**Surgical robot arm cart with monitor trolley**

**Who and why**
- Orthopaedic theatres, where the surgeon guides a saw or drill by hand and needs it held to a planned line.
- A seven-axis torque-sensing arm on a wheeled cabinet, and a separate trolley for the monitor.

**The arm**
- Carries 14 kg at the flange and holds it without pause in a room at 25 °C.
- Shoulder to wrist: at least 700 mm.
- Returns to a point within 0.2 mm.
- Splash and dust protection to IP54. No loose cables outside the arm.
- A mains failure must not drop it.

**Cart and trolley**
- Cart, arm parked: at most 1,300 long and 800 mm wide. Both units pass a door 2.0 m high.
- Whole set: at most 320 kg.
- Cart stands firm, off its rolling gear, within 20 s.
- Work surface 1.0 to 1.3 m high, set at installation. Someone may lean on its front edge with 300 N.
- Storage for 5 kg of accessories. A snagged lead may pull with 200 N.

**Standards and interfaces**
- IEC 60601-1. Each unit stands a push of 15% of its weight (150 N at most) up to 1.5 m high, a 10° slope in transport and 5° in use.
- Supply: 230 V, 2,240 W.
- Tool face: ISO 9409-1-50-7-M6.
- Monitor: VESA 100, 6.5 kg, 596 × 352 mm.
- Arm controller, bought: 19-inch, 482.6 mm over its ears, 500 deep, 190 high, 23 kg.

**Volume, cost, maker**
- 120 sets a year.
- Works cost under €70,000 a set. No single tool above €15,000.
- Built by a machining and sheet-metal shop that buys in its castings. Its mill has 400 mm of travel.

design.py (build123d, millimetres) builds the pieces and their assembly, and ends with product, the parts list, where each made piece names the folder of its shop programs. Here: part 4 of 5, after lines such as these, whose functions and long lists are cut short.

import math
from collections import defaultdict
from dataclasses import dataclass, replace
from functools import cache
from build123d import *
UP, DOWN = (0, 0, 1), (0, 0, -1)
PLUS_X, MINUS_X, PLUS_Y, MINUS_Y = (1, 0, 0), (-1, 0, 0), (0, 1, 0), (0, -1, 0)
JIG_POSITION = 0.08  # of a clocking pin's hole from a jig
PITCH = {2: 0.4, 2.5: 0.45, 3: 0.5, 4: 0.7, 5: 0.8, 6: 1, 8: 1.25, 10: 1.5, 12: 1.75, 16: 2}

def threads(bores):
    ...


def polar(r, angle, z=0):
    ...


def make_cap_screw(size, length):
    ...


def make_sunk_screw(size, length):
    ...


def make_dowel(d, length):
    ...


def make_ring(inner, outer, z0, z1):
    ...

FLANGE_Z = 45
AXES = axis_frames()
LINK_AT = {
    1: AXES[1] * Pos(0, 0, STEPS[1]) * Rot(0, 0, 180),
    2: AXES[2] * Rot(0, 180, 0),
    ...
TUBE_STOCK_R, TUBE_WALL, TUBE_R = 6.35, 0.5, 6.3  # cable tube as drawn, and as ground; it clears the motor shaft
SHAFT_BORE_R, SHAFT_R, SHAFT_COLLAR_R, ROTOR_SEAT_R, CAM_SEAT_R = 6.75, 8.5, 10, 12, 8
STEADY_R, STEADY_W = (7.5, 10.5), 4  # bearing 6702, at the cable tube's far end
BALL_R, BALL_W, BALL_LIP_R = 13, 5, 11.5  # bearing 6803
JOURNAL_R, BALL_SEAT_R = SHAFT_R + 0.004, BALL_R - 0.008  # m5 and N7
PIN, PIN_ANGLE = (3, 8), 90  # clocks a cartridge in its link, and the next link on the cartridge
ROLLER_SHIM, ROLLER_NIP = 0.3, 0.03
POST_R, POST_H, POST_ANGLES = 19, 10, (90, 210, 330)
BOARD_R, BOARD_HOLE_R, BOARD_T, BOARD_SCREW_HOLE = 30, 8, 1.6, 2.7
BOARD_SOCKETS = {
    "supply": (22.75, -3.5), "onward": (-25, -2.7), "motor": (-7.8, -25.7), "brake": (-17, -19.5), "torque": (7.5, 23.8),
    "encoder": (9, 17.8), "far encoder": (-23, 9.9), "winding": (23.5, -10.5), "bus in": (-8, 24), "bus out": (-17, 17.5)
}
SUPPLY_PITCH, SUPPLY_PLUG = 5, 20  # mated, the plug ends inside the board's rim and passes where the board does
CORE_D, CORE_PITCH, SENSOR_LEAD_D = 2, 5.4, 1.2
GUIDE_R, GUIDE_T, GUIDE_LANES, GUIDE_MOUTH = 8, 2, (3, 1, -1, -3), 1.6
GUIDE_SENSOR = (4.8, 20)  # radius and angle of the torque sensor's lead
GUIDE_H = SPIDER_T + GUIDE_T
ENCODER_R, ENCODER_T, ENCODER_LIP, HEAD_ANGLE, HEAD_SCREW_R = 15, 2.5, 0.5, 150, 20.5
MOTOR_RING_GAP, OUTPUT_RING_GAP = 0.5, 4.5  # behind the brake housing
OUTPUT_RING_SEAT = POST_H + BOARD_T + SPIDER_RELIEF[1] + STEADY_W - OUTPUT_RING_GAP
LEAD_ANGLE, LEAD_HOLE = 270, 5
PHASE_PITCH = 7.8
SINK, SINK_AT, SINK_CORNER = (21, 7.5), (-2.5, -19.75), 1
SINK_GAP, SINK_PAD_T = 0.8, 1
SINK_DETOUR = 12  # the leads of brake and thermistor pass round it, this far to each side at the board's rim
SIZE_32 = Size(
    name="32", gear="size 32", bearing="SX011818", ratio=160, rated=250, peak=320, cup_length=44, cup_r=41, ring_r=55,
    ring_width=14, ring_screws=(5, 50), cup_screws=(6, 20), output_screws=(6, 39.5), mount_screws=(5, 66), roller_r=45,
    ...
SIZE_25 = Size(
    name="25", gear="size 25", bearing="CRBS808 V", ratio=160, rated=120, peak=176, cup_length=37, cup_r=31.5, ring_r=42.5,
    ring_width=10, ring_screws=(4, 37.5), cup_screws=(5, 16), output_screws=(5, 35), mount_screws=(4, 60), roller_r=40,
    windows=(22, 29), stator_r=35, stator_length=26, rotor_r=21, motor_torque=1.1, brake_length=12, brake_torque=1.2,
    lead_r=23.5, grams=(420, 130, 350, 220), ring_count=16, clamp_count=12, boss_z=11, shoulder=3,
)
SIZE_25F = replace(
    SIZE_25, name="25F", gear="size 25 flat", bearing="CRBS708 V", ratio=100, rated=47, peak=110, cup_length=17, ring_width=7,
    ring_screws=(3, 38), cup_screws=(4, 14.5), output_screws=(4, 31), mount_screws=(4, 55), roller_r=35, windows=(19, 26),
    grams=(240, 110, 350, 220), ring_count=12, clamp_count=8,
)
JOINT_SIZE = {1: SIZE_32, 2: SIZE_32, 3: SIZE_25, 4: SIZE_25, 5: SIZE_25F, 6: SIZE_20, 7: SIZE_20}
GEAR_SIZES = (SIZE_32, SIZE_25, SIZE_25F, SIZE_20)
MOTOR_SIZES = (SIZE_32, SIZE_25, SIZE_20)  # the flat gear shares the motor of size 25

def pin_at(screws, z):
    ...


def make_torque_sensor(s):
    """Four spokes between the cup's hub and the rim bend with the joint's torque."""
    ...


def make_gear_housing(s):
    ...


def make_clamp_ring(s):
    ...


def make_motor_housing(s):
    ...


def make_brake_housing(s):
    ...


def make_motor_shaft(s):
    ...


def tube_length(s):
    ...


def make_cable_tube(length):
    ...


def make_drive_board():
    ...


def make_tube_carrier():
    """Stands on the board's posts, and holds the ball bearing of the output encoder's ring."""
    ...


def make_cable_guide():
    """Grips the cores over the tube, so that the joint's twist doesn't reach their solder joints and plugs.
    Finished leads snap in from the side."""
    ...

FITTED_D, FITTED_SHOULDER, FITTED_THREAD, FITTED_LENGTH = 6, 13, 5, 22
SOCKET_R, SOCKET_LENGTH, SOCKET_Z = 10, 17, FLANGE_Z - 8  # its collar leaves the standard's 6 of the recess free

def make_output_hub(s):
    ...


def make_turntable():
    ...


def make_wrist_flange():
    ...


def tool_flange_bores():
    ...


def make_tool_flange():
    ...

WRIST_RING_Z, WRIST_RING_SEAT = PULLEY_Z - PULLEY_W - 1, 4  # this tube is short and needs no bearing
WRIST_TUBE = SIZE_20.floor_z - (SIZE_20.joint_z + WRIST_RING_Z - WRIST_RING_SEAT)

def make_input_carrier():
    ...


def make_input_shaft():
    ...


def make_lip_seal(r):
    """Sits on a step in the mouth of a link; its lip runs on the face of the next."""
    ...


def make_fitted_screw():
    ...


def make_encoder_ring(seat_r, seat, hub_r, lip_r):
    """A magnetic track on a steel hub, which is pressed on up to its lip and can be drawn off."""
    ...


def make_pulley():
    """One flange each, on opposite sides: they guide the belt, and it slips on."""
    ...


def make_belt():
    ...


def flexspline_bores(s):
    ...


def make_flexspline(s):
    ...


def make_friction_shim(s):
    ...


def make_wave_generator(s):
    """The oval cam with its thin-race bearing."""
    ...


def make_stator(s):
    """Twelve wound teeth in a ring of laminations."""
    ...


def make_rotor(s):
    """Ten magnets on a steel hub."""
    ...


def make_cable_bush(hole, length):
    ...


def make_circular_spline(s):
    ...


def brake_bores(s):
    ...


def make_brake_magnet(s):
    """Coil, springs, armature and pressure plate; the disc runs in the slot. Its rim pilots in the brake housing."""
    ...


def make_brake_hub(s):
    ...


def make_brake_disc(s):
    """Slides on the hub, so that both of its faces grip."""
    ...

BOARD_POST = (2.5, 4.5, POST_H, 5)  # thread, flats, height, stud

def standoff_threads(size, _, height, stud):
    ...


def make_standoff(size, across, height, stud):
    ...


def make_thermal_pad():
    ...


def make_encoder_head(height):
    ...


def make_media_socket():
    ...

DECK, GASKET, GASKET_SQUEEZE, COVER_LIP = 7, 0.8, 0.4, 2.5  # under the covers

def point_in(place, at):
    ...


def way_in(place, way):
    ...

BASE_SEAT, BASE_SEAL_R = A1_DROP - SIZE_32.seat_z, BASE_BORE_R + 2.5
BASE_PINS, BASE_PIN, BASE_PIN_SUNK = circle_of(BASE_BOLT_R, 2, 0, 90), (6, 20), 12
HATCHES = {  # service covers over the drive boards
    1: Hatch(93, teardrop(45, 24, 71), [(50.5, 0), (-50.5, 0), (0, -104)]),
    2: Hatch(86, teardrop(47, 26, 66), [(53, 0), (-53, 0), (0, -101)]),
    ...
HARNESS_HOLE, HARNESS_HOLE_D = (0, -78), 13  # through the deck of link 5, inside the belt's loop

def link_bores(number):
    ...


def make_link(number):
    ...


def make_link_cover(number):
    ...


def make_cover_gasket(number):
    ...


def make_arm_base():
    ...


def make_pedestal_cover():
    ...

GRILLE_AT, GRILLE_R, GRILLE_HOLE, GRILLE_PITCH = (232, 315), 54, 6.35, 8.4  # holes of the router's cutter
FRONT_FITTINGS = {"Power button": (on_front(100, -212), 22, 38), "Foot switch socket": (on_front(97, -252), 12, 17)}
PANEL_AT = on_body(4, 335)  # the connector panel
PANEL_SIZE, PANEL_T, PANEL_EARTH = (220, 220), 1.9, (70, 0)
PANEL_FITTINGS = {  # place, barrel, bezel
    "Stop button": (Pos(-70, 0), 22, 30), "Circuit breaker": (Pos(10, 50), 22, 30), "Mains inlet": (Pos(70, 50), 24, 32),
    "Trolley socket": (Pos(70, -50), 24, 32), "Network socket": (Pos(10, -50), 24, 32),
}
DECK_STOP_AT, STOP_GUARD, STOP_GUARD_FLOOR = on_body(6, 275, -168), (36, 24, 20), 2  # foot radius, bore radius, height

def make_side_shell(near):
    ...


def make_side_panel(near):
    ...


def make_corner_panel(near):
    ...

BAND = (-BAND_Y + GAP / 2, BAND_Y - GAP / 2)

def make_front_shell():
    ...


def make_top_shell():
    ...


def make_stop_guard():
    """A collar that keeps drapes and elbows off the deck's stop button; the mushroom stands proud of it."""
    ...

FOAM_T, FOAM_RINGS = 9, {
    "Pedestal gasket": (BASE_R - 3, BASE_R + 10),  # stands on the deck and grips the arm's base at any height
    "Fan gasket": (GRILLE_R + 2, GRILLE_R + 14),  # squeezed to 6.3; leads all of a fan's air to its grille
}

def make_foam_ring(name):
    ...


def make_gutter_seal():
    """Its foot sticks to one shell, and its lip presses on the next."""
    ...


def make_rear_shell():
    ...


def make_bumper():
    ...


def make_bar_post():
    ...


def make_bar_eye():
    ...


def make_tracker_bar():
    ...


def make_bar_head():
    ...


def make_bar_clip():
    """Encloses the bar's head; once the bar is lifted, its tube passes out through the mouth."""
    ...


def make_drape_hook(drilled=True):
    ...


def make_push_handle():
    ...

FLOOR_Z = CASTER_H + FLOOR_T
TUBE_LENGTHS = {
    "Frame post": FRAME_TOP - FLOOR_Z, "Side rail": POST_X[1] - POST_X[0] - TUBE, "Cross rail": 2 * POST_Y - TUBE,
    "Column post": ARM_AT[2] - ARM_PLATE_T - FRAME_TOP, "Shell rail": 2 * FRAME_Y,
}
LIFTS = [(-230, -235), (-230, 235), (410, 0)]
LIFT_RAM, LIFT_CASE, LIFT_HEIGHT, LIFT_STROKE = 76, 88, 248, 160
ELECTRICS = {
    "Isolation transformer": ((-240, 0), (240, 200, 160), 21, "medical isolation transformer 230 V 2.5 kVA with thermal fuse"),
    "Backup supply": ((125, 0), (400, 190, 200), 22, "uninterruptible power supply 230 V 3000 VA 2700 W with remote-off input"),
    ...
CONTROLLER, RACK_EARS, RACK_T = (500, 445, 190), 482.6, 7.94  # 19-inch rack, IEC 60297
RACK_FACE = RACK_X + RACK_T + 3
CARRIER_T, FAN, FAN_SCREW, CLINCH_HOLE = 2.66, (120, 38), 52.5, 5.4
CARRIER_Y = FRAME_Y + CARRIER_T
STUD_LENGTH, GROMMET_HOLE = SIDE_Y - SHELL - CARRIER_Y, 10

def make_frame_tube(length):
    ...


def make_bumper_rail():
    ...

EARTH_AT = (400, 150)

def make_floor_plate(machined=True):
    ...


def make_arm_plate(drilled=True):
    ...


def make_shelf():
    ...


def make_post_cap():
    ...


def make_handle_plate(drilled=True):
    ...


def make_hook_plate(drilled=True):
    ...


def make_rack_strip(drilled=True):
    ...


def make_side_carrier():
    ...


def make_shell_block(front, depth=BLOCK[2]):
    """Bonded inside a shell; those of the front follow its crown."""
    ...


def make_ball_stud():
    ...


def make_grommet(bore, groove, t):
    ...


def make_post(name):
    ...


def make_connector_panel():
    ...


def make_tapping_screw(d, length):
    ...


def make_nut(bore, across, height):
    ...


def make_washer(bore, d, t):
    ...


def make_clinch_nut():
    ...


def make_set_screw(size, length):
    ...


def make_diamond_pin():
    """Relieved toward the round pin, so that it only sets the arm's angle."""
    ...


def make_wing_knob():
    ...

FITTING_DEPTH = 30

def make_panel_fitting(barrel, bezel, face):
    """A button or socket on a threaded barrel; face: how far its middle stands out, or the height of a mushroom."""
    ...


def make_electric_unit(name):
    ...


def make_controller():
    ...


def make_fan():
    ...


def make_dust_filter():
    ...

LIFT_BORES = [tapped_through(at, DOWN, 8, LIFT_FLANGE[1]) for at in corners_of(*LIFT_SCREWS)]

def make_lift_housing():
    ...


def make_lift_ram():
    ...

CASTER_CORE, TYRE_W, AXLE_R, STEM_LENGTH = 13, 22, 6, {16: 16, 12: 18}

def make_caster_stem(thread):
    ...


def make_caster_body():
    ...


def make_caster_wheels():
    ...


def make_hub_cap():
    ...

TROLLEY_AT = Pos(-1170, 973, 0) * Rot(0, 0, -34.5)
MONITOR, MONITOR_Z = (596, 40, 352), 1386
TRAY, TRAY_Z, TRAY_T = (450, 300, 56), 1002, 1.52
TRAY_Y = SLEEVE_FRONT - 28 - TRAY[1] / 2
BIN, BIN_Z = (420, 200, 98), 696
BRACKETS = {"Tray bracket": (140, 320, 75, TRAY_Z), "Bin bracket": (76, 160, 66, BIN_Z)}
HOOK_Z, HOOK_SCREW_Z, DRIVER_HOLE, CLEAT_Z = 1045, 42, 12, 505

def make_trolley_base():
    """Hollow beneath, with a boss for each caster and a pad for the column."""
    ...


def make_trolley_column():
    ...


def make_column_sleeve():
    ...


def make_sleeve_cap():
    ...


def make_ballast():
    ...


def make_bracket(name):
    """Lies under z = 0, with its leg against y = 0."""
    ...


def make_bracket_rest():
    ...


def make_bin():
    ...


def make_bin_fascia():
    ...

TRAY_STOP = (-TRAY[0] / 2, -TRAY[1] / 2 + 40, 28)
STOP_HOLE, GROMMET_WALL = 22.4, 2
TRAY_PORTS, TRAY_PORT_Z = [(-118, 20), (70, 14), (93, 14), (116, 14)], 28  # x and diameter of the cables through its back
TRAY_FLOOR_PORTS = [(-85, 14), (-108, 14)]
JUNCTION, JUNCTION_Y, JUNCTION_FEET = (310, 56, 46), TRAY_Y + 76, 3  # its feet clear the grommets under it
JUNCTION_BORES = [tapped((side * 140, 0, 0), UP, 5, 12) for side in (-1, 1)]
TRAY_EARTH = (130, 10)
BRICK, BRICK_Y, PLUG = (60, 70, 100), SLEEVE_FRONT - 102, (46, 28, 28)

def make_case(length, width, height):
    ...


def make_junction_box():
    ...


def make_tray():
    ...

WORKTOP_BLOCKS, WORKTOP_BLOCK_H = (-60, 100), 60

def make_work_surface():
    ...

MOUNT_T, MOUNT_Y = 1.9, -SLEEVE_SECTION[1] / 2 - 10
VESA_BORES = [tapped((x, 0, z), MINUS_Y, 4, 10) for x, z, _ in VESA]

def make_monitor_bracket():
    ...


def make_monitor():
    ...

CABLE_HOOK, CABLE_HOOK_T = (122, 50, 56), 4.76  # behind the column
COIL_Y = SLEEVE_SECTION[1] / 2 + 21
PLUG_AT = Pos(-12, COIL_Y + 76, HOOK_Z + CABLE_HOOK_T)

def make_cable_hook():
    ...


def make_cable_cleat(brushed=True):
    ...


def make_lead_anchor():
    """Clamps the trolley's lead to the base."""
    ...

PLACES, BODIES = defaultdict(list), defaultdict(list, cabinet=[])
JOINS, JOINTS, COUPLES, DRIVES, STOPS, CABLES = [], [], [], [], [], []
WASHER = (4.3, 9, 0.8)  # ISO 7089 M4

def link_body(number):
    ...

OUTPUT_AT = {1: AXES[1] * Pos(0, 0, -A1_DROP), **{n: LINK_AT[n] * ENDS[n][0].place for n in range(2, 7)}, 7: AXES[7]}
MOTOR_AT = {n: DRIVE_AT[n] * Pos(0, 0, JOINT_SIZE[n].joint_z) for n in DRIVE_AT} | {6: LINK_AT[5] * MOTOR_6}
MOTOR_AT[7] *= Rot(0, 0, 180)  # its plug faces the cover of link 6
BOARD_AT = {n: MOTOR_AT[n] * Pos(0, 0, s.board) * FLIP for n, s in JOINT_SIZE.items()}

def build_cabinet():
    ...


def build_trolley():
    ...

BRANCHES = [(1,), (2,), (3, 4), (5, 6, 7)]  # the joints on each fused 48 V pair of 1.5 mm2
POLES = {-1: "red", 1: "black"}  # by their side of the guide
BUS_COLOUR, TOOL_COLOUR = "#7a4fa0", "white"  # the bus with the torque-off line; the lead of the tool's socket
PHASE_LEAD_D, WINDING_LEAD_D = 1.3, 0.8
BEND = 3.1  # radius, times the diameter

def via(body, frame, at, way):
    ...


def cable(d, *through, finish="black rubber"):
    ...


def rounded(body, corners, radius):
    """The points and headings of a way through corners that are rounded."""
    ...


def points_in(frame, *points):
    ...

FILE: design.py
def plug_way(n, pole=0):
    """The last corners of a pole, or of the bus, into its plug on that board."""
    start = PLUG_START.get(n, 42)
    if not pole:
        x, y = BOARD_SOCKETS["bus in"]
        return points_in(BOARD_AT[n], (x, start, BOARD_T + 7), (x, y, BOARD_T + 7), (x, y, BOARD_T))
    x, y = BOARD_SOCKETS["supply"]
    x, z = x + SUPPLY_PITCH * (pole - 1) / 2, BOARD_T + 2.5
    return points_in(BOARD_AT[n], (x, start - 10, z), (x, y + SUPPLY_PLUG - 7, z))


def under_belt_cover(x, lane, end_z, end_y):
    """From behind the A6 motor, through the deck of link 5, along under its cover and down again."""
    z, y = HARNESS_HOLE[1] - lane, 98 + 0.45 * lane
    return points_in(LINK_AT[5], (x, 8, z - 26), (x, 54, z - 2), (x, 60, z), (x, y, z), (x, y, end_z + lane), (x, end_y, end_z + lane))


def lay_motor_leads(n):
    s, body, gap = JOINT_SIZE[n], link_body(n - 1), 4
    on_motor = lambda r, angle, *levels: points_in(MOTOR_AT[n], *(polar(r, angle, z) for z in levels))
    round_sink = lambda side: points_in(BOARD_AT[n], (side * SINK_DETOUR, -BOARD_R, -gap)) if s is SIZE_32 else []
    brake = on_motor(s.lead_r - 1.2, LEAD_ANGLE, s.brake_end + 2, s.board + gap) + round_sink(-1)
    brake += points_in(BOARD_AT[n], (*BOARD_SOCKETS["brake"], -gap), (*BOARD_SOCKETS["brake"], 0))
    for k, (x, out) in enumerate(((-1.1, 0), (0, 1.1), (1.1, 0))):
        pad = Vector(BOARD_SOCKETS["motor"]) + Vector(k * PHASE_PITCH, 0)
        spots = [(x, -s.lead_r - out, s.board - z) for z in (s.stator_end, s.back)] + [tuple(pad)]
        cable(PHASE_LEAD_D, *(via(body, BOARD_AT[n], at, UP) for at in spots), finish="orange rubber")
    cable(SENSOR_LEAD_D, *rounded(body, brake, BEND * SENSOR_LEAD_D), finish="blue rubber")
    winding = on_motor(s.lead_r, LEAD_ANGLE, s.stator_end, s.board + gap) + round_sink(1)
    winding += points_in(BOARD_AT[n], (*BOARD_SOCKETS["winding"], -gap), (*BOARD_SOCKETS["winding"], 0))
    cable(WINDING_LEAD_D, *rounded(body, winding, BEND * WINDING_LEAD_D), finish="grey rubber")
    encoder = on_motor(HEAD_SCREW_R + 1, HEAD_ANGLE - 5, s.board + gap)
    encoder += points_in(BOARD_AT[n], (*BOARD_SOCKETS["encoder"], -gap), (*BOARD_SOCKETS["encoder"], 0))
    cable(SENSOR_LEAD_D, *rounded(body, encoder, BEND * SENSOR_LEAD_D), finish="grey rubber")


def arch(d=CORE_D):
    return BOARD_T + GUIDE_H + BEND * d


def off_board(n, start, d=CORE_D):
    return points_in(BOARD_AT[n], (*start, BOARD_T), (*start, arch(d)))


def into_tube(n, hole, d=CORE_D):
    """Through that place of the guide into a joint's tube; at A6 by way of the belt cover."""
    return under_belt_cover(*hole, 0, 80) if n == 6 else points_in(BOARD_AT[n], (*hole, arch(d)), (*hole, -8))


def from_controller(y, way):
    """From the controller's face, over its top and up into the arm's base."""
    return [(RACK_FACE, y, 600), (RACK_FACE + 50, y, 600), (RACK_FACE + 50, y, 710), (*way[0][:2], 710)]


HARNESS_WAY = {
    1: [(0, 0, -160)], 2: [(0, 66, 0), (0, 66, -86)], 3: [(0, 0, -160)], 4: [(0, 54, 0), (0, 54, -60)],
    5: [(0, 0, -172), (0, -36, -158), (0, -14, -126)],  # a loop, so that the A6 board is plugged outside its bore
    6: [(0, 26, 0), (0, 10, -12)]
}
PAST_BOARD = {n: [(0, 65, 4), (0, 30, arch())] for n in (2, 4)}  # on the way to the guide
PAST_CARTRIDGE = {5: [(0, -4, -160)], 6: [(0, -40, -12)]}  # on the way to the plugs
PLUG_START = {2: 55, 4: 55}


def lay_core(corners, tubes, hole, end, colour):
    """One core from those first corners through the tubes of those joints in turn, to a plug or else to the tool's socket."""
    marks = []
    for n in tubes:
        corners = corners + into_tube(n, hole)
        marks += rounded(link_body(n - 1), corners, BEND * CORE_D)
        x, y, _ = point_in(OUTPUT_AT[n].inverse(), corners[-1])
        corners = points_in(OUTPUT_AT[n], (x, y, JOINT_SIZE[n].floor_z - 3))
        if n == 7:
            corners += points_in(OUTPUT_AT[n], (x, y, SOCKET_Z - SOCKET_LENGTH))
            continue
        beside = Pos(way_in(OUTPUT_AT[n], (x, y, hole[1]))) * LINK_AT[n]
        corners += points_in(beside, *HARNESS_WAY[n])
        if n + 1 in tubes:
            corners += points_in(BOARD_AT[n + 1] * Pos(hole[0] + 3 * hole[1], 0), *PAST_BOARD.get(n + 1, ()))
        else:
            corners += points_in(beside, *PAST_CARTRIDGE.get(n, ()))
    cable(CORE_D, *marks, *rounded(link_body(max(tubes, default=0)), corners + end, BEND * CORE_D), finish=f"{colour} rubber")


def lay_sensor_lead(n):
    """From a torque sensor's bridge back through its tube."""
    s = JOINT_SIZE[n]
    lead = off_board(n, BOARD_SOCKETS["torque"], SENSOR_LEAD_D) + into_tube(n, polar(*GUIDE_SENSOR)[:2], SENSOR_LEAD_D)
    x, y, _ = point_in(OUTPUT_AT[n].inverse(), lead[-1])
    gauge = polar(sum(s.windows) / 2, 45 * round(math.degrees(math.atan2(y, x)) / 45))[:2]  # between two screws
    way = (((x, y), -3), ((x, y), 4.6), (gauge, 4.6), (gauge, 0.6))
    bridge = points_in(OUTPUT_AT[n], *((*at, s.floor_z + up) for at, up in way))
    cable(
        SENSOR_LEAD_D, *rounded(link_body(n - 1), lead, BEND * SENSOR_LEAD_D),
        *rounded(link_body(n), bridge, BEND * SENSOR_LEAD_D), finish="grey rubber"
    )


def lay_harness():
    """Each 48 V pair passes the joints before its branch, and then goes from board to board, as the bus does all the way."""
    *power_lanes, signal_lane = GUIDE_LANES
    x, y = BOARD_SOCKETS["onward"]
    for pole, colour in POLES.items():
        for k, branch in enumerate(BRANCHES):
            hole, plug = (pole * CORE_D / 2, power_lanes[k - 1]), plug_way(branch[0], pole)
            feed = from_controller(30 + 12 * k + 2 * pole, into_tube(1, hole) if k else plug)
            lay_core(feed, range(1, branch[0]), hole, plug, colour)
            for n in branch[:-1]:
                lay_core(off_board(n, (x, y + CORE_PITCH * (pole > 0))), [n], hole, plug_way(n + 1, pole), colour)
    bus, tool = (-CORE_D / 2, signal_lane), (CORE_D / 2, signal_lane)
    lay_core(from_controller(80, plug_way(1)), [], bus, plug_way(1), BUS_COLOUR)
    lay_core(from_controller(90, into_tube(1, tool)), list(JOINT_SIZE), tool, [], TOOL_COLOUR)
    for n in JOINT_SIZE:
        lay_motor_leads(n)
        lay_sensor_lead(n)
        if n + 1 in JOINT_SIZE:
            lay_core(off_board(n, BOARD_SOCKETS["bus out"]), [n], bus, plug_way(n + 1), BUS_COLOUR)
    head = off_board(6, BOARD_SOCKETS["far encoder"], SENSOR_LEAD_D) + under_belt_cover(0, -2, 1 - HEAD_SCREW_R, 91)
    cable(SENSOR_LEAD_D, *rounded(link_body(5), head, BEND * SENSOR_LEAD_D), finish="grey rubber")


def lay_cabinet_wiring():
    """All inside the shells."""
    front, back = RACK_FACE, RACK_FACE - CONTROLLER[0]

    def wire(d, *corners, finish="black rubber"):
        cable(d, *rounded("cabinet", corners, 3.3 * d), finish=finish)

    def tail(name, run, y=0):
        place = FRONT_FITTINGS[name][0] if name in FRONT_FITTINGS else PANEL_AT * PANEL_FITTINGS[name][0] * Pos(0, 0, PANEL_T)
        return points_in(place, (0, y, -FITTING_DEPTH), (0, y, -FITTING_DEPTH - run))

    def rise(name, x, y, level):
        """From a unit's lid up to that level."""
        centre, size, *_ = ELECTRICS[name]
        return [(centre[0] + x, centre[1] + y, z) for z in (FLOOR_Z + size[2], level)]

    def socket(y, z, run=50):
        return [(front + run, y, z), (front, y, z)]

    transformer, backup, low, driver, contactor, switch, computer = ELECTRICS
    wire(7, *tail("Mains inlet", 30, -5), *tail("Circuit breaker", 30, -5)[::-1])
    wire(
        3, *tail("Mains inlet", 45, 7), (EARTH_AT[0] + 6, EARTH_AT[1], 300), (EARTH_AT[0] + 6, EARTH_AT[1], FLOOR_Z + 1.5),
        finish="green rubber"
    )
    lug = points_in(PANEL_AT, *((PANEL_EARTH[0], PANEL_EARTH[1] + 6.3, -z) for z in (1.5, 90)))
    wire(3, *lug, *((EARTH_AT[0], EARTH_AT[1] - 6, z) for z in (300, FLOOR_Z + 1.5)), finish="green rubber")
    wire(7, *tail("Circuit breaker", 70, 5), (400, 130, 400), *rise(transformer, 70, 60, 400)[::-1])
    wire(3, *tail("Circuit breaker", 90), (360, 40, 420), *rise(backup, 180, 40, 420)[::-1], finish="grey rubber")
    wire(7, *rise(transformer, 90, -20, 400), *rise(backup, -160, -20, 400)[::-1])
    wire(7, *rise(backup, 160, -70, 400), (front + 50, -200, 400), *socket(-200, 480))
    wire(7, *rise(backup, 180, -50, 410), *tail("Trolley socket", 45, -6)[::-1])
    wire(7, *rise(backup, -160, 60, 415), *rise(low, 0, -30, 415)[::-1])
    wire(5, *rise(low, 90, 35, 270), *rise(contactor, -30, 0, 270)[::-1], finish="red rubber")
    wire(5, *rise(contactor, 15, -10, 270), *rise(driver, 15, 20, 270)[::-1], finish="red rubber")
    wire(3, *rise(contactor, 35, 0, 330), (front + 60, 210, 330), *socket(210, 560, 60), finish="yellow rubber")
    wire(3, *rise(low, -50, -40, 262), (-85, -130, 262), *rise(switch, -40, 20, 262)[::-1], finish="red rubber")
    wire(3, *rise(low, -60, -40, 250), *rise(computer, -65, 50, 250)[::-1], finish="red rubber")
    (near_x, near_y), (far_x, far_y), (rear_x, _) = LIFTS
    wire(4, *rise(driver, -45, -20, 320), (-105, 130, 320), (-105, near_y, 320), (near_x + LIFT_CASE / 2, near_y, 320))
    wire(4, *rise(driver, -45, 20, 300), (-130, far_y, 300), (far_x + LIFT_CASE / 2, far_y, 300))
    wire(4, *rise(driver, 50, -25, 260), (rear_x, 125, 260), (rear_x, LIFT_CASE / 2, 260))
    for side in (-1, 1):
        for finish, apart in (("red rubber", -CORE_D), ("black rubber", CORE_D)):
            x, y, z, level = GRILLE_AT[0] + apart, side * 258, GRILLE_AT[1], 380 - apart
            way = [*rise(low, 55 + apart, side * 45, level), (x, y, level), (x, y, z), (x, side * CARRIER_Y, z)]
            wire(CORE_D, *way, finish=finish)
    wire(3, *rise(driver, 40, 20, 330), (front + 60, 190, 330), *socket(190, 520, 60), finish="grey rubber")
    wire(5, *rise(switch, 35, 0, 345), (front + 40, -150, 345), *socket(-150, 500, 40), finish="blue rubber")
    wire(5, *rise(switch, 10, -15, 420), (380, -90, 420), *tail("Network socket", 60)[::-1], finish="blue rubber")
    wire(5, *rise(switch, -40, -15, 260), *rise(computer, 90, 20, 260)[::-1], finish="blue rubber")
    wire(5, *rise(computer, 60, 65, 412), (360, -120, 412), *tail("Trolley socket", 60)[::-1], finish="blue rubber")
    wire(4, *tail("Stop button", 50), *socket(20, 570), finish="yellow rubber")
    deck = points_in(DECK_STOP_AT, *((0, 0, STOP_GUARD_FLOOR - FITTING_DEPTH - run) for run in (0, 60)))
    wire(4, *deck, (front + 50, deck[0][1], 700), *socket(deck[0][1], 600), finish="yellow rubber")
    wire(4, *tail("Trolley socket", 30, 6), *socket(0, 520), finish="yellow rubber")
    for name, y in zip(FRONT_FITTINGS, (-170, -200)):
        wire(4, *tail(name, 40), (-300, y, 740), (-300, y, 560), (back, y, 560), finish="grey rubber")


COIL = [(134, 218), (114, 432), (94, 410), (76, 455)]  # half width and lowest level of each turn of the trolley's lead


def lay_trolley_cables():
    def wire(d, *corners):
        return rounded("trolley", points_in(TROLLEY_AT, *corners), 3.3 * d)

    y, z = JUNCTION_Y + JUNCTION[1] / 2, TRAY_Z + TRAY_PORT_Z
    (x, d), *monitor_ports = TRAY_PORTS
    coil = wire(d, (x, y, z), (x, COIL_Y, z), (x, COIL_Y, z - 90))
    for k, (half, low) in enumerate(COIL):
        mark = lambda x, turns, z, way: via("trolley", TROLLEY_AT, (x, COIL_Y + (d + 1) * (k + turns), z), way)
        # The first turn runs straight through the anchor
        lowest = [mark(at, 1, low, PLUS_X) for at in (-12, 12)] if k == 0 else [mark(0, 0, low, PLUS_X)]
        coil += [
            mark(-half - 4, 0, low + 200, DOWN), *lowest, mark(half + 4, 0, low + 170, UP),
            mark(half - 4, 0, HOOK_Z + d - half, UP)
        ]
        if k + 1 < len(COIL):
            coil += [
                mark(0, 0, HOOK_Z + CABLE_HOOK_T + d - 3, MINUS_X), mark(4 - COIL[k + 1][0], 1, HOOK_Z + d - COIL[k + 1][0], DOWN)
            ]
    cable(d, *coil, via("trolley", TROLLEY_AT * PLUG_AT, (PLUG[0] / 2, 0, PLUG[2] / 2), MINUS_X))
    for k, (x, d) in enumerate(monitor_ports):
        cable(
            d,
            *wire(
                d, (x, y, z), (x, 10, z), (x + 7 * k, 10, 1150), (x - 14 * k, 10 + 16 * k, 1215), (x, 10, MONITOR_Z - 75),
                (x, MOUNT_Y, MONITOR_Z - 75)
            )
        )
    for k, (x, d) in enumerate(TRAY_FLOOR_PORTS):
        drop = (-5 - 15 * k, BRICK_Y + 20)
        cable(
            d,
            *wire(
                d, (x, JUNCTION_Y, TRAY_Z + TRAY_T + JUNCTION_FEET), (x, JUNCTION_Y, TRAY_Z - 45 - 15 * k),
                (*drop, TRAY_Z - 70 - 15 * k), (*drop, BIN_Z + TRAY_T + BRICK[2])
            )
        )
    x, y = TRAY_EARTH[0], TRAY_Y + TRAY_EARTH[1] + 6.3
    cable(3, *wire(3, (x, JUNCTION_Y - JUNCTION[1] / 2, z), (x, y, z), (x, y, TRAY_Z + TRAY_T + 1.5)), finish="green rubber")
    x, y, z = TRAY_STOP[0] + FITTING_DEPTH, TRAY_Y + TRAY_STOP[1], TRAY_Z + TRAY_STOP[2]
    cable(4, *wire(4, (x, y, z), (x + 80, y, z), (x + 80, JUNCTION_Y - JUNCTION[1] / 2, z)), finish="yellow rubber")


# ============================================================ the list of pieces

WHITE, BLUE, DARK_BLUE, GREY = "#f1f2ee paint", "#7f8fb8 paint", "#56627e paint", "#d4d5d6 paint"
ALLOY, HARD_ALLOY, STEEL, STAINLESS = "aluminium 6061-T6", "aluminium 7075-T6", "mild steel S235", "stainless steel 304"
STRONG_STEEL = "structural steel S355"
PIECES, MAKERS = {}, {}


def made(name, material, finish, maker, *sizes, bores=()):
    PIECES[name] = {"folder": name.lower().replace(" ", "_"), "material": material, "finish": finish}
    if threads(bores):
        PIECES[name]["threads"] = threads(bores)
    MAKERS[name] = (maker, sizes)


def bought(name, what, finish, grams, maker, *sizes, **more):
    PIECES[name] = {"bought": what, "finish": finish, **({"grams": round(grams, 1)} if grams else {}), **more}
    MAKERS[name] = (maker, sizes)


def held_to(band, *seats):
    """A turned piece's tolerances; each seat is an (r, z) point on its skin."""
    return {"general": "ISO 2768-mK", "features": [{"at": (r, 0, z), "size": band} for r, z in seats]}


def pin_placed(screws, z, way, pilot_r):
    """The place of a pin's hole, from the face at z that it goes into and from the pilot under that face."""
    hole = {"at": pin_at(screws, z + 2 * way[2]), "size": "H7", "position": JIG_POSITION}
    return {"datums": [(screws[1], 0, z), (pilot_r, 0, z - 3)], "features": [hole]}


def stud_thread(d, pitch, z0, z1, male=True):
    return [{"male": male, "d": d, "pitch": pitch, "from": (0, 0, z0), "to": (0, 0, z1)}]


def list_panel_nut(barrel):
    bought(
        f"Panel nut M{barrel}", f"panel nut M{barrel} x 1", "zinc steel", 6, make_nut, barrel, barrel + 5, 4,
        threads=stud_thread(barrel, 1, 0, 4, False)
    )

def list_arm_pieces():
    made("Arm base", "aluminium A356", WHITE, make_arm_base, bores=link_bores(0))
    made("Pedestal cover", "aluminium 3003-H14", WHITE, make_pedestal_cover)
    for n in HATCHES:
        made(f"Link {n}", "aluminium A356", WHITE, make_link, n, bores=link_bores(n))
        made(f"Link cover {n}", "PA12", WHITE, make_link_cover, n)
        made(f"Cover gasket {n}", "foam", "white rubber", make_cover_gasket, n)
    for s in GEAR_SIZES:
        made(f"Torque sensor {s.name}", HARD_ALLOY, "aluminium", make_torque_sensor, s)
        made(f"Gear housing {s.name}", ALLOY, "aluminium", make_gear_housing, s)
        made(f"Clamp ring {s.name}", ALLOY, "aluminium", make_clamp_ring, s)
        made(f"Cable tube {s.name}", STAINLESS, "stainless steel", make_cable_tube, tube_length(s))
        gear_g, roller_g = s.grams[:2]
        gear = f"strain wave reducer component set, {s.gear}, ratio {s.ratio}"
        bought(f"Circular spline {s.name}", gear, "blackened steel", 0.5 * gear_g, make_circular_spline, s)
        bought(f"Flexspline {s.name}", gear, "steel", 0.2 * gear_g, make_flexspline, s, threads=threads(flexspline_bores(s)))
        bought(
            f"Friction shim {s.name}", f"diamond-coated friction shim, {s.gear}", "steel", (s.windows[0] ** 2 - 100) / 270,
            make_friction_shim, s
        )
        bought(f"Wave generator {s.name}", gear, "steel", 0.3 * gear_g, make_wave_generator, s)
        roller = f"crossed roller bearing {s.bearing}, {2 * s.roller_r} x {2 * s.race_r:g} x {s.roller_section[1]}"
        middle = (s.roller_r + s.race_r) / 2
        bought(
            f"Bearing shim {s.name}", f"steel shim ring {2 * s.roller_r} x {2 * s.roller_r + 6}, 0.25 to 0.5 in steps of 0.01",
            "steel", s.roller_r / 20, make_ring, s.roller_r + 0.2, s.roller_r + 3, s.roller_z - ROLLER_SHIM,
            s.roller_z + ROLLER_NIP
        )
        bought(
            f"Crossed roller inner ring {s.name}", roller, "steel", roller_g / 2, make_ring, s.roller_r, middle - 0.02,
            s.roller_z, s.nose_z
        )
        bought(
            f"Crossed roller outer ring {s.name}", roller, "steel", roller_g / 2, make_ring, middle + 0.02, s.race_r,
            s.roller_z, s.nose_z
        )
        bought(
            f"Gauge ring {s.name}", f"strain gauge bridge on flexible circuit, {2 * s.windows[1]:g} mm", "copper",
            s.windows[1] ** 2 / 550, make_ring, s.windows[0] + 0.5, s.windows[1] - 0.5, s.floor_z, s.floor_z + 0.6
        )
        bought(
            f"Seam seal {s.name}", f"axial lip seal NBR {2 * s.seal_r} mm", "light grey rubber", 4, make_lip_seal, s.seal_r,
            material="rubber NBR"
        )
    bought(
        "Base seal", f"axial lip seal NBR {2 * BASE_SEAL_R:g} mm", "light grey rubber", 5, make_lip_seal, BASE_SEAL_R,
        material="rubber NBR"
    )
    for s in MOTOR_SIZES:
        made(f"Motor housing {s.name}", ALLOY, "aluminium", make_motor_housing, s)
        made(f"Brake housing {s.name}", ALLOY, "aluminium", make_brake_housing, s)
        made(f"Motor shaft {s.name}", "steel C45", "steel", make_motor_shaft, s)
        motor_g, brake_g = s.grams[2:]
        motor = f"frameless brushless servo motor {2 * s.stator_r:g} mm, 48 V, {s.motor_torque} N m, with thermistor"
        bought(f"Stator {s.name}", motor, "copper", 0.7 * motor_g, make_stator, s)
        bought(f"Rotor {s.name}", motor, "blackened steel", 0.3 * motor_g, make_rotor, s)
        brake = f"spring-applied holding brake 48 V 10 W, {s.brake_torque} N m"
        bought(
            f"Brake magnet {s.name}", brake, "zinc steel", 0.9 * brake_g, make_brake_magnet, s, threads=threads(brake_bores(s))
        )
        bought(f"Brake disc {s.name}", brake, "blackened steel", 0.04 * brake_g, make_brake_disc, s)
        bought(f"Brake hub {s.name}", brake, "steel", 8, make_brake_hub, s)
    for s in (SIZE_25, SIZE_25F):
        made(f"Output hub {s.name}", HARD_ALLOY, "aluminium", make_output_hub, s)
    made("Turntable", HARD_ALLOY, "aluminium", make_turntable)
    made("Wrist flange", HARD_ALLOY, "aluminium", make_wrist_flange)
    made("Tool flange", HARD_ALLOY, WHITE, make_tool_flange, bores=tool_flange_bores())
    made("Input carrier", ALLOY, "aluminium", make_input_carrier)
    made("Input shaft", "steel C45", "steel", make_input_shaft)
    made("Wrist cable tube", STAINLESS, "stainless steel", make_cable_tube, WRIST_TUBE)
    made("Drive board", "FR4", "green plastic", make_drive_board)
    made("Cable guide", "acetal (POM)", "white plastic", make_cable_guide)
    made("Tube carrier", ALLOY, "aluminium", make_tube_carrier)
    steady = "ball bearing 6702 ZZ C2, 15 x 21 x 4"
    bought("Tube bearing inner ring", steady, "steel", 1.4, make_ring, STEADY_R[0], 8.95, 0, STEADY_W)
    bought("Tube bearing outer ring", steady, "steel", 2, make_ring, 9.05, STEADY_R[1], 0, STEADY_W)
    fast = "ball bearing 6803 2RS C3, 17 x 26 x 5"  # both rings are pressed, which takes up the wider play
    bought("Ball bearing inner ring", fast, "steel", 0, make_ring, SHAFT_R, 9.95, 0, BALL_W)
    bought("Ball bearing outer ring", fast, "steel", 0, make_ring, 10.2, BALL_R, 0, BALL_W)
    bought(
        "Shaft seal", "radial shaft seal NBR 17 x 23 x 3", "black rubber", 1.5, make_ring, SHAFT_R, BALL_LIP_R, -3, 0,
        material="rubber NBR"
    )
    bought(
        "Motor encoder ring", "absolute magnetic encoder ring 17 x 30, 14 bit", "dark grey plastic", 8, make_encoder_ring,
        JOURNAL_R, ENCODER_T, SHAFT_COLLAR_R, SHAFT_BORE_R + 0.25
    )
    for name, seat in (("Output encoder ring", OUTPUT_RING_SEAT), ("Wrist encoder ring", WRIST_RING_SEAT)):
        bought(
            name, f"absolute magnetic encoder ring 30 mm, 20 bit, on a steel hub 15 x {seat + ENCODER_LIP:g}", "dark grey plastic",
            8 + 0.4 * seat, make_encoder_ring, TUBE_R, seat, STEADY_R[0] + 0.004, TUBE_STOCK_R - TUBE_WALL
        )
    bought(
        "Encoder head", "two-track magnetic encoder read head 3.3 V", "black plastic", 3, make_encoder_head,
        OUTPUT_RING_GAP + ENCODER_T
    )
    bought("Tall encoder head", "magnetic encoder read head 3.3 V on a post", "black plastic", 4, make_encoder_head, 20)
    bought(
        "Board post", f"hexagon standoff M2.5 x {POST_H}, male and female", "brass", 1, make_standoff, *BOARD_POST,
        threads=standoff_threads(*BOARD_POST)
    )
    bought(
        "Thermal pad", "self-adhesive thermal gap pad {} x {} x {}, 6 W/mK".format(*SINK, SINK_PAD_T), "light grey rubber", 0.5,
        make_thermal_pad, material="silicone"
    )
    bought("Pulley", "timing pulley HTD 3M, 28 teeth, one flange, bore 16 with flats", "aluminium", 9, make_pulley)
    bought("Wrist belt", "toothed belt HTD 339-3M-6, 3 mm pitch", "black rubber", 5, make_belt, material="rubber CR")
    bought(
        "Media socket", "flange socket 24 V 2 A with two signal poles", "black plastic", 12, make_media_socket,
        threads=stud_thread(2 * SOCKET_R, 1, 0, -SOCKET_LENGTH)
    )
    list_panel_nut(2 * SOCKET_R)
    for name, hole, wall in (("Lead bush", LEAD_HOLE, BALL_W + 1.5), ("Harness bush", HARNESS_HOLE_D, DECK + 1)):
        bought(name, f"nylon cable bush, {hole} mm hole", "white plastic", hole / 60, make_cable_bush, hole, wall, material="PA6")


def list_cabinet_pieces():
    frame = "dark grey paint"
    for name, finish, maker in (
        ("Front shell", DARK_BLUE, make_front_shell), ("Top shell", DARK_BLUE, make_top_shell),
        ("Rear shell", BLUE, make_rear_shell), ("Bumper", WHITE, make_bumper)
    ):
        made(name, "ABS V0", finish, maker)
    for hand, near in (("Left", True), ("Right", False)):
        made(f"{hand} side shell", "ABS V0", WHITE, make_side_shell, near)
        made(f"{hand} side panel", "ABS V0", BLUE, make_side_panel, near)
        made(f"{hand} corner panel", "ABS V0", BLUE, make_corner_panel, near)
    for name, length in TUBE_LENGTHS.items():
        made(name, STEEL, frame, make_frame_tube, length)
    for name, maker in (
        ("Floor plate", make_floor_plate), ("Arm plate", make_arm_plate), ("Shelf", make_shelf), ("Rack strip", make_rack_strip),
        ("Side carrier", make_side_carrier), ("Post cap", make_post_cap), ("Handle plate", make_handle_plate),
        ("Hook plate", make_hook_plate), ("Bumper rail", make_bumper_rail)
    ):
        made(name, STEEL, frame, maker)
    for name in FOAM_RINGS:
        made(name, "foam", "white rubber", make_foam_ring, name)
    made("Stop guard", "PA12", "white plastic", make_stop_guard)
    bought(
        "Gutter seal", f"self-adhesive sponge rubber gutter profile, {2 * BAND[1]:g} long", "black rubber", 35, make_gutter_seal,
        material="rubber EPDM"
    )
    bought("Dust filter", "washable mesh dust filter in a magnet frame", "black plastic", 110, make_dust_filter)
    made("Connector panel", STAINLESS, "stainless steel", make_connector_panel)
    made("Shell block", "PA12", "white plastic", make_shell_block, False)
    made("Front block", "PA12", "white plastic", make_shell_block, True)
    made("Ball stud", ALLOY, "aluminium", make_ball_stud)
    made("Drape hook", STEEL, "black paint", make_drape_hook)
    made("Hook post", STEEL, "black paint", make_post, "Hook post")
    made("Handle post", STAINLESS, "stainless steel", make_post, "Handle post")
    made("Bar clip", "PA12", "black plastic", make_bar_clip)
    made("Push handle", STAINLESS, "polished stainless steel", make_push_handle)
    for name, maker in (
        ("Bar post", make_bar_post), ("Bar eye", make_bar_eye), ("Tracker bar", make_tracker_bar), ("Bar head", make_bar_head)
    ):
        made(name, STAINLESS, "stainless steel", maker)
    bought("Wing knob", "wing knob with stud M6 x 30", "black plastic", 30, make_wing_knob, threads=stud_thread(6, 1, 0, -30))
    bought(
        "Stud grommet", "rubber grommet for ball studs, 10 mm hole", "black rubber", 0.6, make_grommet, 2.6, GROMMET_HOLE / 2,
        CARRIER_T, material="rubber EPDM"
    )
    controller = "19-inch robot controller 230 V 1700 W, with four fused 48 V 15 A drive outputs, brake shunt and safety relays"
    bought("Controller", controller, "black paint", 23000, make_controller)
    for name, (_, _, kilograms, what) in ELECTRICS.items():
        bought(name, what, "grey paint", 1000 * kilograms, make_electric_unit, name)
    bought("Earth lug", "earth ring terminal M5", "brass", 2, make_ring, 2.7, 7, 0, 1.5)
    bought("Fan", "axial fan 120 x 38, 24 V 7 W", "black plastic", 280, make_fan)
    lift = (
        "electric linear actuator, column type, with motor 24 V 4 A, 2000 N, self-locking lead screw, "
        "with encoder, floor switch and foot"
    )
    bought("Lift housing", lift, "aluminium", 2600, make_lift_housing, threads=threads(LIFT_BORES))
    bought("Lift ram", lift, "stainless steel", 1400, make_lift_ram)
    fittings = {
        "Power button": ("push button switch 22 mm, 24 V 2 A", "chrome", 8),
        "Foot switch socket": ("push-pull socket 4-pole 24 V", "chrome", -6),
        "Stop button": ("emergency stop button, two channels, 24 V 4 A", "#c0281e plastic", 24),
        "Circuit breaker": ("circuit breaker and mains switch 230 V 16 A with auxiliary contact", "black plastic", 9),
        "Mains inlet": ("locking mains inlet with filter and fuse 230 V 16 A", "black plastic", -12),
        "Trolley socket": ("hybrid socket 230 V 6 A with stop loop and shielded video pairs", "black plastic", -12),
        "Network socket": ("isolated RJ45 socket", "chrome", -12),
    }
    for name, (_, barrel, bezel) in (FRONT_FITTINGS | PANEL_FITTINGS).items():
        what, finish, face = fittings[name]
        bought(name, what, finish, 2 * barrel, make_panel_fitting, barrel, bezel, face, threads=stud_thread(barrel, 1, 0, -14))
        list_panel_nut(barrel)
    for kind, thread, tyre, cap, hood in (
        ("Cabinet", 16, "#26272b", "#6b74a0", "#b4b6b8"), ("Trolley", 12, "#55565c", "#f1f1ee", "#6a6b72")
    ):
        caster = f"twin-wheel swivel castor 125 mm with brake, stem M{thread}"
        bought(
            f"{kind} caster stem", caster, "zinc steel", 150, make_caster_stem, thread,
            threads=stud_thread(thread, PITCH[thread], 0, STEM_LENGTH[thread])
        )
        bought(f"{kind} caster body", caster, f"{hood} plastic", 400, make_caster_body)
        bought(f"{kind} caster wheels", caster, f"{tyre} plastic", 420, make_caster_wheels)
        bought(f"{kind} hub cap", caster, f"{cap} plastic", 15, make_hub_cap)


def list_trolley_pieces():
    made("Trolley base", "aluminium A356", WHITE, make_trolley_base)
    made("Trolley column", "aluminium 6063-T6", WHITE, make_trolley_column)
    made("Column sleeve", "aluminium 6063-T6", "#e4e3e2 paint", make_column_sleeve)
    made("Worktop block", "PA12", "white plastic", make_shell_block, False, WORKTOP_BLOCK_H)
    made("Sleeve cap", "PA12", "white plastic", make_sleeve_cap)
    made("Ballast block", STEEL, "black paint", make_ballast)
    for name in BRACKETS:
        made(name, STRONG_STEEL, "#8e9092 paint", make_bracket, name)
    made("Bin", "steel DC01", GREY, make_bin)
    made("Bin fascia", "ABS", "#d4d5d6 plastic", make_bin_fascia)
    made("Bracket rest", "steel DC01", GREY, make_bracket_rest)
    made("Tray", "steel DC01", GREY, make_tray)
    made("Work surface", "ABS V0", WHITE, make_work_surface)
    made("Monitor bracket", "steel DC01", GREY, make_monitor_bracket)
    made("Cable hook", STEEL, WHITE, make_cable_hook)
    made("Cable cleat", STRONG_STEEL, WHITE, make_cable_cleat)
    made("Cleat post", ALLOY, WHITE, make_post, "Cleat post")
    bought(
        "Junction box", "insulated junction box with terminals and video extender, 230 V 6 A", "grey plastic", 500,
        make_junction_box, threads=threads(JUNCTION_BORES)
    )
    bought("Monitor supply", "double-insulated power supply 230 V to 24 V 60 W", "black plastic", 600, make_case, *BRICK)
    bought("Trolley plug", "hybrid plug 230 V 6 A with stop loop and shielded video pairs", "black plastic", 80, make_case, *PLUG)
    bought("Lead anchor", "two-screw cable clamp for a 20 mm lead, glass-filled nylon", "black plastic", 20, make_lead_anchor)
    for d in sorted({d for _, d in TRAY_PORTS}):
        bought(
            f"Cable grommet {d}", f"rubber grommet for a {d} mm cable", "black rubber", d / 10, make_grommet, d / 2,
            d / 2 + GROMMET_WALL, TRAY_T, material="rubber EPDM"
        )
    bought(
        "Monitor", "medical monitor 26 inch, 24 V 45 W, VESA 100", "#1e1f24 plastic", 6500, make_monitor,
        threads=threads(VESA_BORES)
    )


def list_fasteners():
    """Screws in tapped metal are set with medium thread lock, except where they pass through ABS."""
    kinds = {
        "Cap screw M": ("ISO4762 M", "blackened steel", make_cap_screw),
        "Cover screw M": ("ISO4762 M", "stainless steel", make_cap_screw),
        "Countersunk screw M": ("ISO10642 M", "stainless steel", make_sunk_screw),
        "Tapping screw ": ("TAPPING ", "zinc steel", make_tapping_screw),
    }
    for name in PLACES:
        for start, (standard, finish, maker) in kinds.items():
            if name.startswith(start):
                size = name.removeprefix(start)
                bought(name, standard + size, finish, 0, maker, *map(float, size.split("x")))
    for size, across, height in ((4, 7, 5), (5, 8, 6.2)):
        bought(f"Lock nut M{size}", f"ISO10511 M{size}", "zinc steel", 0, make_nut, size, across, height)
    bought("Clinch nut M4", "CLINCH M4", "zinc steel", 0, make_clinch_nut)
    bought("Washer M4", "ISO7089 M4", "zinc steel", 0, make_washer, *WASHER)
    bought("Set screw M6x16", "ISO4026 M6x16", "blackened steel", 0, make_set_screw, 6, 16)
    bought("Dowel pin", "ISO2338 {}x{}".format(*BASE_PIN), "steel", 0, make_dowel, *BASE_PIN)
    bought("Diamond pin", "diamond dowel pin {} m6 x {}, hardened and ground".format(*BASE_PIN), "steel", 4, make_diamond_pin)
    bought(
        "Fitted screw", f"countersunk shoulder screw, shoulder {FITTED_D}, M{FITTED_THREAD}, stainless", "stainless steel", 5,
        make_fitted_screw, threads=stud_thread(FITTED_THREAD, PITCH[FITTED_THREAD], -FITTED_SHOULDER, -FITTED_LENGTH)
    )
    bought("Clocking pin", "ISO2338 {}x{}".format(*PIN), "steel", 0, make_dowel, *PIN)


def copies(name):
    maker, sizes = MAKERS[name]
    piece = maker(*sizes)
    return [place * piece for place in PLACES[name]]


def lay_out():
    """Fills the tables above, and gives the order of assembly."""
    system = build_cabinet()
    system.take(build_trolley(), MINUS_X)
    lay_harness()
    lay_cabinet_wiring()
    lay_trolley_cables()
    list_arm_pieces()
    list_cabinet_pieces()
    list_trolley_pieces()
    list_fasteners()
    return system.steps


if __name__ == "__main__":
    order = lay_out()
    assembly = Compound(children=[
        *copies("Arm base"),  # Arm base
        *copies("Pedestal cover"),  # Pedestal cover
        *copies("Link 1"),  # Link 1
        *copies("Link cover 1"),  # Link cover 1
        *copies("Cover gasket 1"),  # Cover gasket 1
        *copies("Link 2"),  # Link 2
        *copies("Link cover 2"),  # Link cover 2
        *copies("Cover gasket 2"),  # Cover gasket 2
        *copies("Link 3"),  # Link 3
        *copies("Link cover 3"),  # Link cover 3
        *copies("Cover gasket 3"),  # Cover gasket 3
        *copies("Link 4"),  # Link 4
        *copies("Link cover 4"),  # Link cover 4
        *copies("Cover gasket 4"),  # Cover gasket 4
        *copies("Link 5"),  # Link 5
        *copies("Link cover 5"),  # Link cover 5
        *copies("Cover gasket 5"),  # Cover gasket 5
        *copies("Link 6"),  # Link 6
        *copies("Link cover 6"),  # Link cover 6
        *copies("Cover gasket 6"),  # Cover gasket 6
        *copies("Torque sensor 32"),  # Torque sensor 32
        *copies("Gear housing 32"),  # Gear housing 32
        *copies("Clamp ring 32"),  # Clamp ring 32
        *copies("Cable tube 32"),  # Cable tube 32
        *copies("Circular spline 32"),  # Circular spline 32
        *copies("Flexspline 32"),  # Flexspline 32
        *copies("Friction shim 32"),  # Friction shim 32
        *copies("Wave generator 32"),  # Wave generator 32
        *copies("Bearing shim 32"),  # Bearing shim 32
        *copies("Crossed roller inner ring 32"),  # Crossed roller inner ring 32
        *copies("Crossed roller outer ring 32"),  # Crossed roller outer ring 32
        *copies("Gauge ring 32"),  # Gauge ring 32
        *copies("Seam seal 32"),  # Seam seal 32
        *copies("Torque sensor 25"),  # Torque sensor 25
        *copies("Gear housing 25"),  # Gear housing 25
        *copies("Clamp ring 25"),  # Clamp ring 25
        *copies("Cable tube 25"),  # Cable tube 25
        *copies("Circular spline 25"),  # Circular spline 25
        *copies("Flexspline 25"),  # Flexspline 25
        *copies("Friction shim 25"),  # Friction shim 25
        *copies("Wave generator 25"),  # Wave generator 25
        *copies("Bearing shim 25"),  # Bearing shim 25
        *copies("Crossed roller inner ring 25"),  # Crossed roller inner ring 25
        *copies("Crossed roller outer ring 25"),  # Crossed roller outer ring 25
        *copies("Gauge ring 25"),  # Gauge ring 25
        *copies("Seam seal 25"),  # Seam seal 25
        *copies("Torque sensor 25F"),  # Torque sensor 25F
        *copies("Gear housing 25F"),  # Gear housing 25F
        *copies("Clamp ring 25F"),  # Clamp ring 25F
        *copies("Cable tube 25F"),  # Cable tube 25F
        *copies("Circular spline 25F"),  # Circular spline 25F
        *copies("Flexspline 25F"),  # Flexspline 25F
        *copies("Friction shim 25F"),  # Friction shim 25F
        *copies("Wave generator 25F"),  # Wave generator 25F
        *copies("Bearing shim 25F"),  # Bearing shim 25F
        *copies("Crossed roller inner ring 25F"),  # Crossed roller inner ring 25F
        *copies("Crossed roller outer ring 25F"),  # Crossed roller outer ring 25F
        *copies("Gauge ring 25F"),  # Gauge ring 25F
        *copies("Seam seal 25F"),  # Seam seal 25F
        *copies("Torque sensor 20"),  # Torque sensor 20
        *copies("Gear housing 20"),  # Gear housing 20
        *copies("Clamp ring 20"),  # Clamp ring 20
        *copies("Cable tube 20"),  # Cable tube 20
        *copies("Circular spline 20"),  # Circular spline 20
        *copies("Flexspline 20"),  # Flexspline 20
        *copies("Friction shim 20"),  # Friction shim 20
        *copies("Wave generator 20"),  # Wave generator 20
        *copies("Bearing shim 20"),  # Bearing shim 20
        *copies("Crossed roller inner ring 20"),  # Crossed roller inner ring 20
        *copies("Crossed roller outer ring 20"),  # Crossed roller outer ring 20
        *copies("Gauge ring 20"),  # Gauge ring 20
        *copies("Seam seal 20"),  # Seam seal 20
        *copies("Base seal"),  # Base seal
        *copies("Motor housing 32"),  # Motor housing 32
        *copies("Brake housing 32"),  # Brake housing 32
        *copies("Motor shaft 32"),  # Motor shaft 32
        *copies("Stator 32"),  # Stator 32
        *copies("Rotor 32"),  # Rotor 32
        *copies("Brake magnet 32"),  # Brake magnet 32
        *copies("Brake disc 32"),  # Brake disc 32
        *copies("Brake hub 32"),  # Brake hub 32
        *copies("Motor housing 25"),  # Motor housing 25
        *copies("Brake housing 25"),  # Brake housing 25
        *copies("Motor shaft 25"),  # Motor shaft 25
        *copies("Stator 25"),  # Stator 25
        *copies("Rotor 25"),  # Rotor 25
        *copies("Brake magnet 25"),  # Brake magnet 25
        *copies("Brake disc 25"),  # Brake disc 25
        *copies("Brake hub 25"),  # Brake hub 25
        *copies("Motor housing 20"),  # Motor housing 20
        *copies("Brake housing 20"),  # Brake housing 20
        *copies("Motor shaft 20"),  # Motor shaft 20
        *copies("Stator 20"),  # Stator 20
        *copies("Rotor 20"),  # Rotor 20
        *copies("Brake magnet 20"),  # Brake magnet 20
        *copies("Brake disc 20"),  # Brake disc 20
        *copies("Brake hub 20"),  # Brake hub 20
        *copies("Output hub 25"),  # Output hub 25
        *copies("Output hub 25F"),  # Output hub 25F
        *copies("Turntable"),  # Turntable
        *copies("Wrist flange"),  # Wrist flange
        *copies("Tool flange"),  # Tool flange
        *copies("Input carrier"),  # Input carrier
        *copies("Input shaft"),  # Input shaft
        *copies("Wrist cable tube"),  # Wrist cable tube
        *copies("Drive board"),  # Drive board
        *copies("Cable guide"),  # Cable guide
        *copies("Tube carrier"),  # Tube carrier
        *copies("Tube bearing inner ring"),  # Tube bearing inner ring
        *copies("Tube bearing outer ring"),  # Tube bearing outer ring
        *copies("Ball bearing inner ring"),  # Ball bearing inner ring
        *copies("Ball bearing outer ring"),  # Ball bearing outer ring
        *copies("Shaft seal"),  # Shaft seal
        *copies("Motor encoder ring"),  # Motor encoder ring
        *copies("Output encoder ring"),  # Output encoder ring
        *copies("Wrist encoder ring"),  # Wrist encoder ring
        *copies("Encoder head"),  # Encoder head
        *copies("Tall encoder head"),  # Tall encoder head
        *copies("Board post"),  # Board post
        *copies("Thermal pad"),  # Thermal pad
        *copies("Pulley"),  # Pulley
        *copies("Wrist belt"),  # Wrist belt
        *copies("Media socket"),  # Media socket
        *copies("Panel nut M20"),  # Panel nut M20
        *copies("Lead bush"),  # Lead bush
        *copies("Harness bush"),  # Harness bush
        *copies("Front shell"),  # Front shell
        *copies("Top shell"),  # Top shell
        *copies("Rear shell"),  # Rear shell
        *copies("Bumper"),  # Bumper
        *copies("Left side shell"),  # Left side shell
        *copies("Left side panel"),  # Left side panel
        *copies("Left corner panel"),  # Left corner panel
        *copies("Right side shell"),  # Right side shell
        *copies("Right side panel"),  # Right side panel
        *copies("Right corner panel"),  # Right corner panel
        *copies("Frame post"),  # Frame post
        *copies("Side rail"),  # Side rail
        *copies("Cross rail"),  # Cross rail
        *copies("Column post"),  # Column post
        *copies("Shell rail"),  # Shell rail
        *copies("Floor plate"),  # Floor plate
        *copies("Arm plate"),  # Arm plate
        *copies("Shelf"),  # Shelf
        *copies("Rack strip"),  # Rack strip
        *copies("Side carrier"),  # Side carrier
        *copies("Post cap"),  # Post cap
        *copies("Handle plate"),  # Handle plate
        *copies("Hook plate"),  # Hook plate
        *copies("Bumper rail"),  # Bumper rail
        *copies("Pedestal gasket"),  # Pedestal gasket
        *copies("Fan gasket"),  # Fan gasket
        *copies("Stop guard"),  # Stop guard
        *copies("Gutter seal"),  # Gutter seal
        *copies("Dust filter"),  # Dust filter
        *copies("Connector panel"),  # Connector panel
        *copies("Shell block"),  # Shell block
        *copies("Front block"),  # Front block
        *copies("Ball stud"),  # Ball stud
        *copies("Drape hook"),  # Drape hook
        *copies("Hook post"),  # Hook post
        *copies("Handle post"),  # Handle post
        *copies("Bar clip"),  # Bar clip
        *copies("Push handle"),  # Push handle
        *copies("Bar post"),  # Bar post
        *copies("Bar eye"),  # Bar eye
        *copies("Tracker bar"),  # Tracker bar
        *copies("Bar head"),  # Bar head
        *copies("Wing knob"),  # Wing knob
        *copies("Stud grommet"),  # Stud grommet
        *copies("Controller"),  # Controller
        *copies("Isolation transformer"),  # Isolation transformer
        *copies("Backup supply"),  # Backup supply
        *copies("Low-voltage supply"),  # Low-voltage supply
        *copies("Foot driver"),  # Foot driver
        *copies("Foot contactor"),  # Foot contactor
        *copies("Network switch"),  # Network switch
        *copies("Navigation computer"),  # Navigation computer
        *copies("Earth lug"),  # Earth lug
        *copies("Fan"),  # Fan
        *copies("Lift housing"),  # Lift housing
        *copies("Lift ram"),  # Lift ram
        *copies("Power button"),  # Power button
        *copies("Panel nut M22"),  # Panel nut M22
        *copies("Foot switch socket"),  # Foot switch socket
        *copies("Panel nut M12"),  # Panel nut M12
        *copies("Stop button"),  # Stop button
        *copies("Circuit breaker"),  # Circuit breaker
        *copies("Mains inlet"),  # Mains inlet
        *copies("Panel nut M24"),  # Panel nut M24
        *copies("Trolley socket"),  # Trolley socket
        *copies("Network socket"),  # Network socket
        *copies("Cabinet caster stem"),  # Cabinet caster stem
        *copies("Cabinet caster body"),  # Cabinet caster body
        *copies("Cabinet caster wheels"),  # Cabinet caster wheels
        *copies("Cabinet hub cap"),  # Cabinet hub cap
        *copies("Trolley caster stem"),  # Trolley caster stem
        *copies("Trolley caster body"),  # Trolley caster body
        *copies("Trolley caster wheels"),  # Trolley caster wheels
        *copies("Trolley hub cap"),  # Trolley hub cap
        *copies("Trolley base"),  # Trolley base
        *copies("Trolley column"),  # Trolley column
        *copies("Column sleeve"),  # Column sleeve
        *copies("Worktop block"),  # Worktop block
        *copies("Sleeve cap"),  # Sleeve cap
        *copies("Ballast block"),  # Ballast block
        *copies("Tray bracket"),  # Tray bracket
        *copies("Bin bracket"),  # Bin bracket
        *copies("Bin"),  # Bin
        *copies("Bin fascia"),  # Bin fascia
        *copies("Bracket rest"),  # Bracket rest
        *copies("Tray"),  # Tray
        *copies("Work surface"),  # Work surface
        *copies("Monitor bracket"),  # Monitor bracket
        *copies("Cable hook"),  # Cable hook
        *copies("Cable cleat"),  # Cable cleat
        *copies("Cleat post"),  # Cleat post
        *copies("Junction box"),  # Junction box
        *copies("Monitor supply"),  # Monitor supply
        *copies("Trolley plug"),  # Trolley plug
        *copies("Lead anchor"),  # Lead anchor
        *copies("Cable grommet 14"),  # Cable grommet 14
        *copies("Cable grommet 20"),  # Cable grommet 20
        *copies("Monitor"),  # Monitor
        *copies("Cap screw M5x12"),  # Cap screw M5x12
        *copies("Cap screw M8x25"),  # Cap screw M8x25
        *copies("Cap screw M4x45"),  # Cap screw M4x45
        *copies("Cap screw M5x20"),  # Cap screw M5x20
        *copies("Cap screw M6x10"),  # Cap screw M6x10
        *copies("Tapping screw 4.2x16"),  # Tapping screw 4.2x16
        *copies("Countersunk screw M3x8"),  # Countersunk screw M3x8
        *copies("Cap screw M6x16"),  # Cap screw M6x16
        *copies("Cap screw M5x16"),  # Cap screw M5x16
        *copies("Cap screw M5x14"),  # Cap screw M5x14
        *copies("Countersunk screw M3x10"),  # Countersunk screw M3x10
        *copies("Cap screw M2.5x8"),  # Cap screw M2.5x8
        *copies("Cap screw M2x6"),  # Cap screw M2x6
        *copies("Cap screw M2.5x16"),  # Cap screw M2.5x16
        *copies("Cap screw M6x20"),  # Cap screw M6x20
        *copies("Cap screw M4x12"),  # Cap screw M4x12
        *copies("Cap screw M3x8"),  # Cap screw M3x8
        *copies("Cap screw M4x16"),  # Cap screw M4x16
        *copies("Cap screw M3x10"),  # Cap screw M3x10
        *copies("Cap screw M3x12"),  # Cap screw M3x12
        *copies("Cap screw M2.5x6"),  # Cap screw M2.5x6
        *copies("Cover screw M2.5x8"),  # Cover screw M2.5x8
        *copies("Cap screw M10x35"),  # Cap screw M10x35
        *copies("Tapping screw 4.2x13"),  # Tapping screw 4.2x13
        *copies("Cap screw M5x10"),  # Cap screw M5x10
        *copies("Countersunk screw M5x16"),  # Countersunk screw M5x16
        *copies("Countersunk screw M8x25"),  # Countersunk screw M8x25
        *copies("Cap screw M6x30"),  # Cap screw M6x30
        *copies("Cap screw M4x8"),  # Cap screw M4x8
        *copies("Cap screw M5x8"),  # Cap screw M5x8
        *copies("Cap screw M4x10"),  # Cap screw M4x10
        *copies("Lock nut M4"),  # Lock nut M4
        *copies("Lock nut M5"),  # Lock nut M5
        *copies("Clinch nut M4"),  # Clinch nut M4
        *copies("Washer M4"),  # Washer M4
        *copies("Set screw M6x16"),  # Set screw M6x16
        *copies("Dowel pin"),  # Dowel pin
        *copies("Diamond pin"),  # Diamond pin
        *copies("Fitted screw"),  # Fitted screw
        *copies("Clocking pin"),  # Clocking pin
    ])
    feet = lambda travel: {f"foot {k}": travel for k in (1, 2, 3)}
    product = {
        "name": "Surgical robot arm cart with monitor trolley",
        "yearly": 120,
        "pieces": PIECES,
        "bodies": BODIES,
        "joins": JOINS,
        "joints": sorted(JOINTS, key=lambda joint: joint["on"] != "cabinet"),
        "stops": STOPS,
        "couples": COUPLES,
        "drives": DRIVES,
        "tools": [{"on": "Tool flange-1", "at": point_in(AXES[7], (0, 0, FLANGE_Z)), "payload_kg": 14}],
        # 230 V, 10 A: inlet, breaker, isolation transformer, backup supply of 2700 W; from there the controller (1700 W), the
        #   24 V supply (480 W) and the trolley (60 W). The breaker's auxiliary contact shuts the backup supply off too.
        # 48 V, 32 A from the controller, and 48 A for the five seconds of any move; all axes at rated torque and speed take 46.
        #   Four red and black pairs, fused at 15 A each, feed A1, A2, A3 with A4, and A5 to A7.
        #   The violet core is the bus and the torque-off line; the controller and the A7 board end the bus with 120 ohms.
        #   Each board drives its motor (three orange leads) and its brake (blue lead),
        #   and reads its encoders, its torque sensor and its winding's thermistor (grey leads).
        # 24 V, 2 A from the controller, fused and isolated: the white lead to the media socket.
        # 24 V, 20 A from the low-voltage supply: the foot contactor, and behind it the foot driver with its three lift columns;
        #   both exhaust fans, the switch and the navigation computer.
        # The computer's video link (blue) runs by the trolley's socket and lead to the junction box and the monitor.
        # The three stop buttons, the power button and the foot switch socket go to the controller. At a stop its safety relays
        #   drop the foot contactor at once. The motors halt the arm and hold it until the brakes have closed, and after 0.5 s
        #   timed contacts cut the 48 V and the torque-off line, which also takes the supply off each gate and brake driver.
        # Earth (green): the frame, the connector panel and the trolley's tray each have a stud of their own.
        #   The bin holds only the double-insulated supply of the monitor.
        "cables": CABLES,
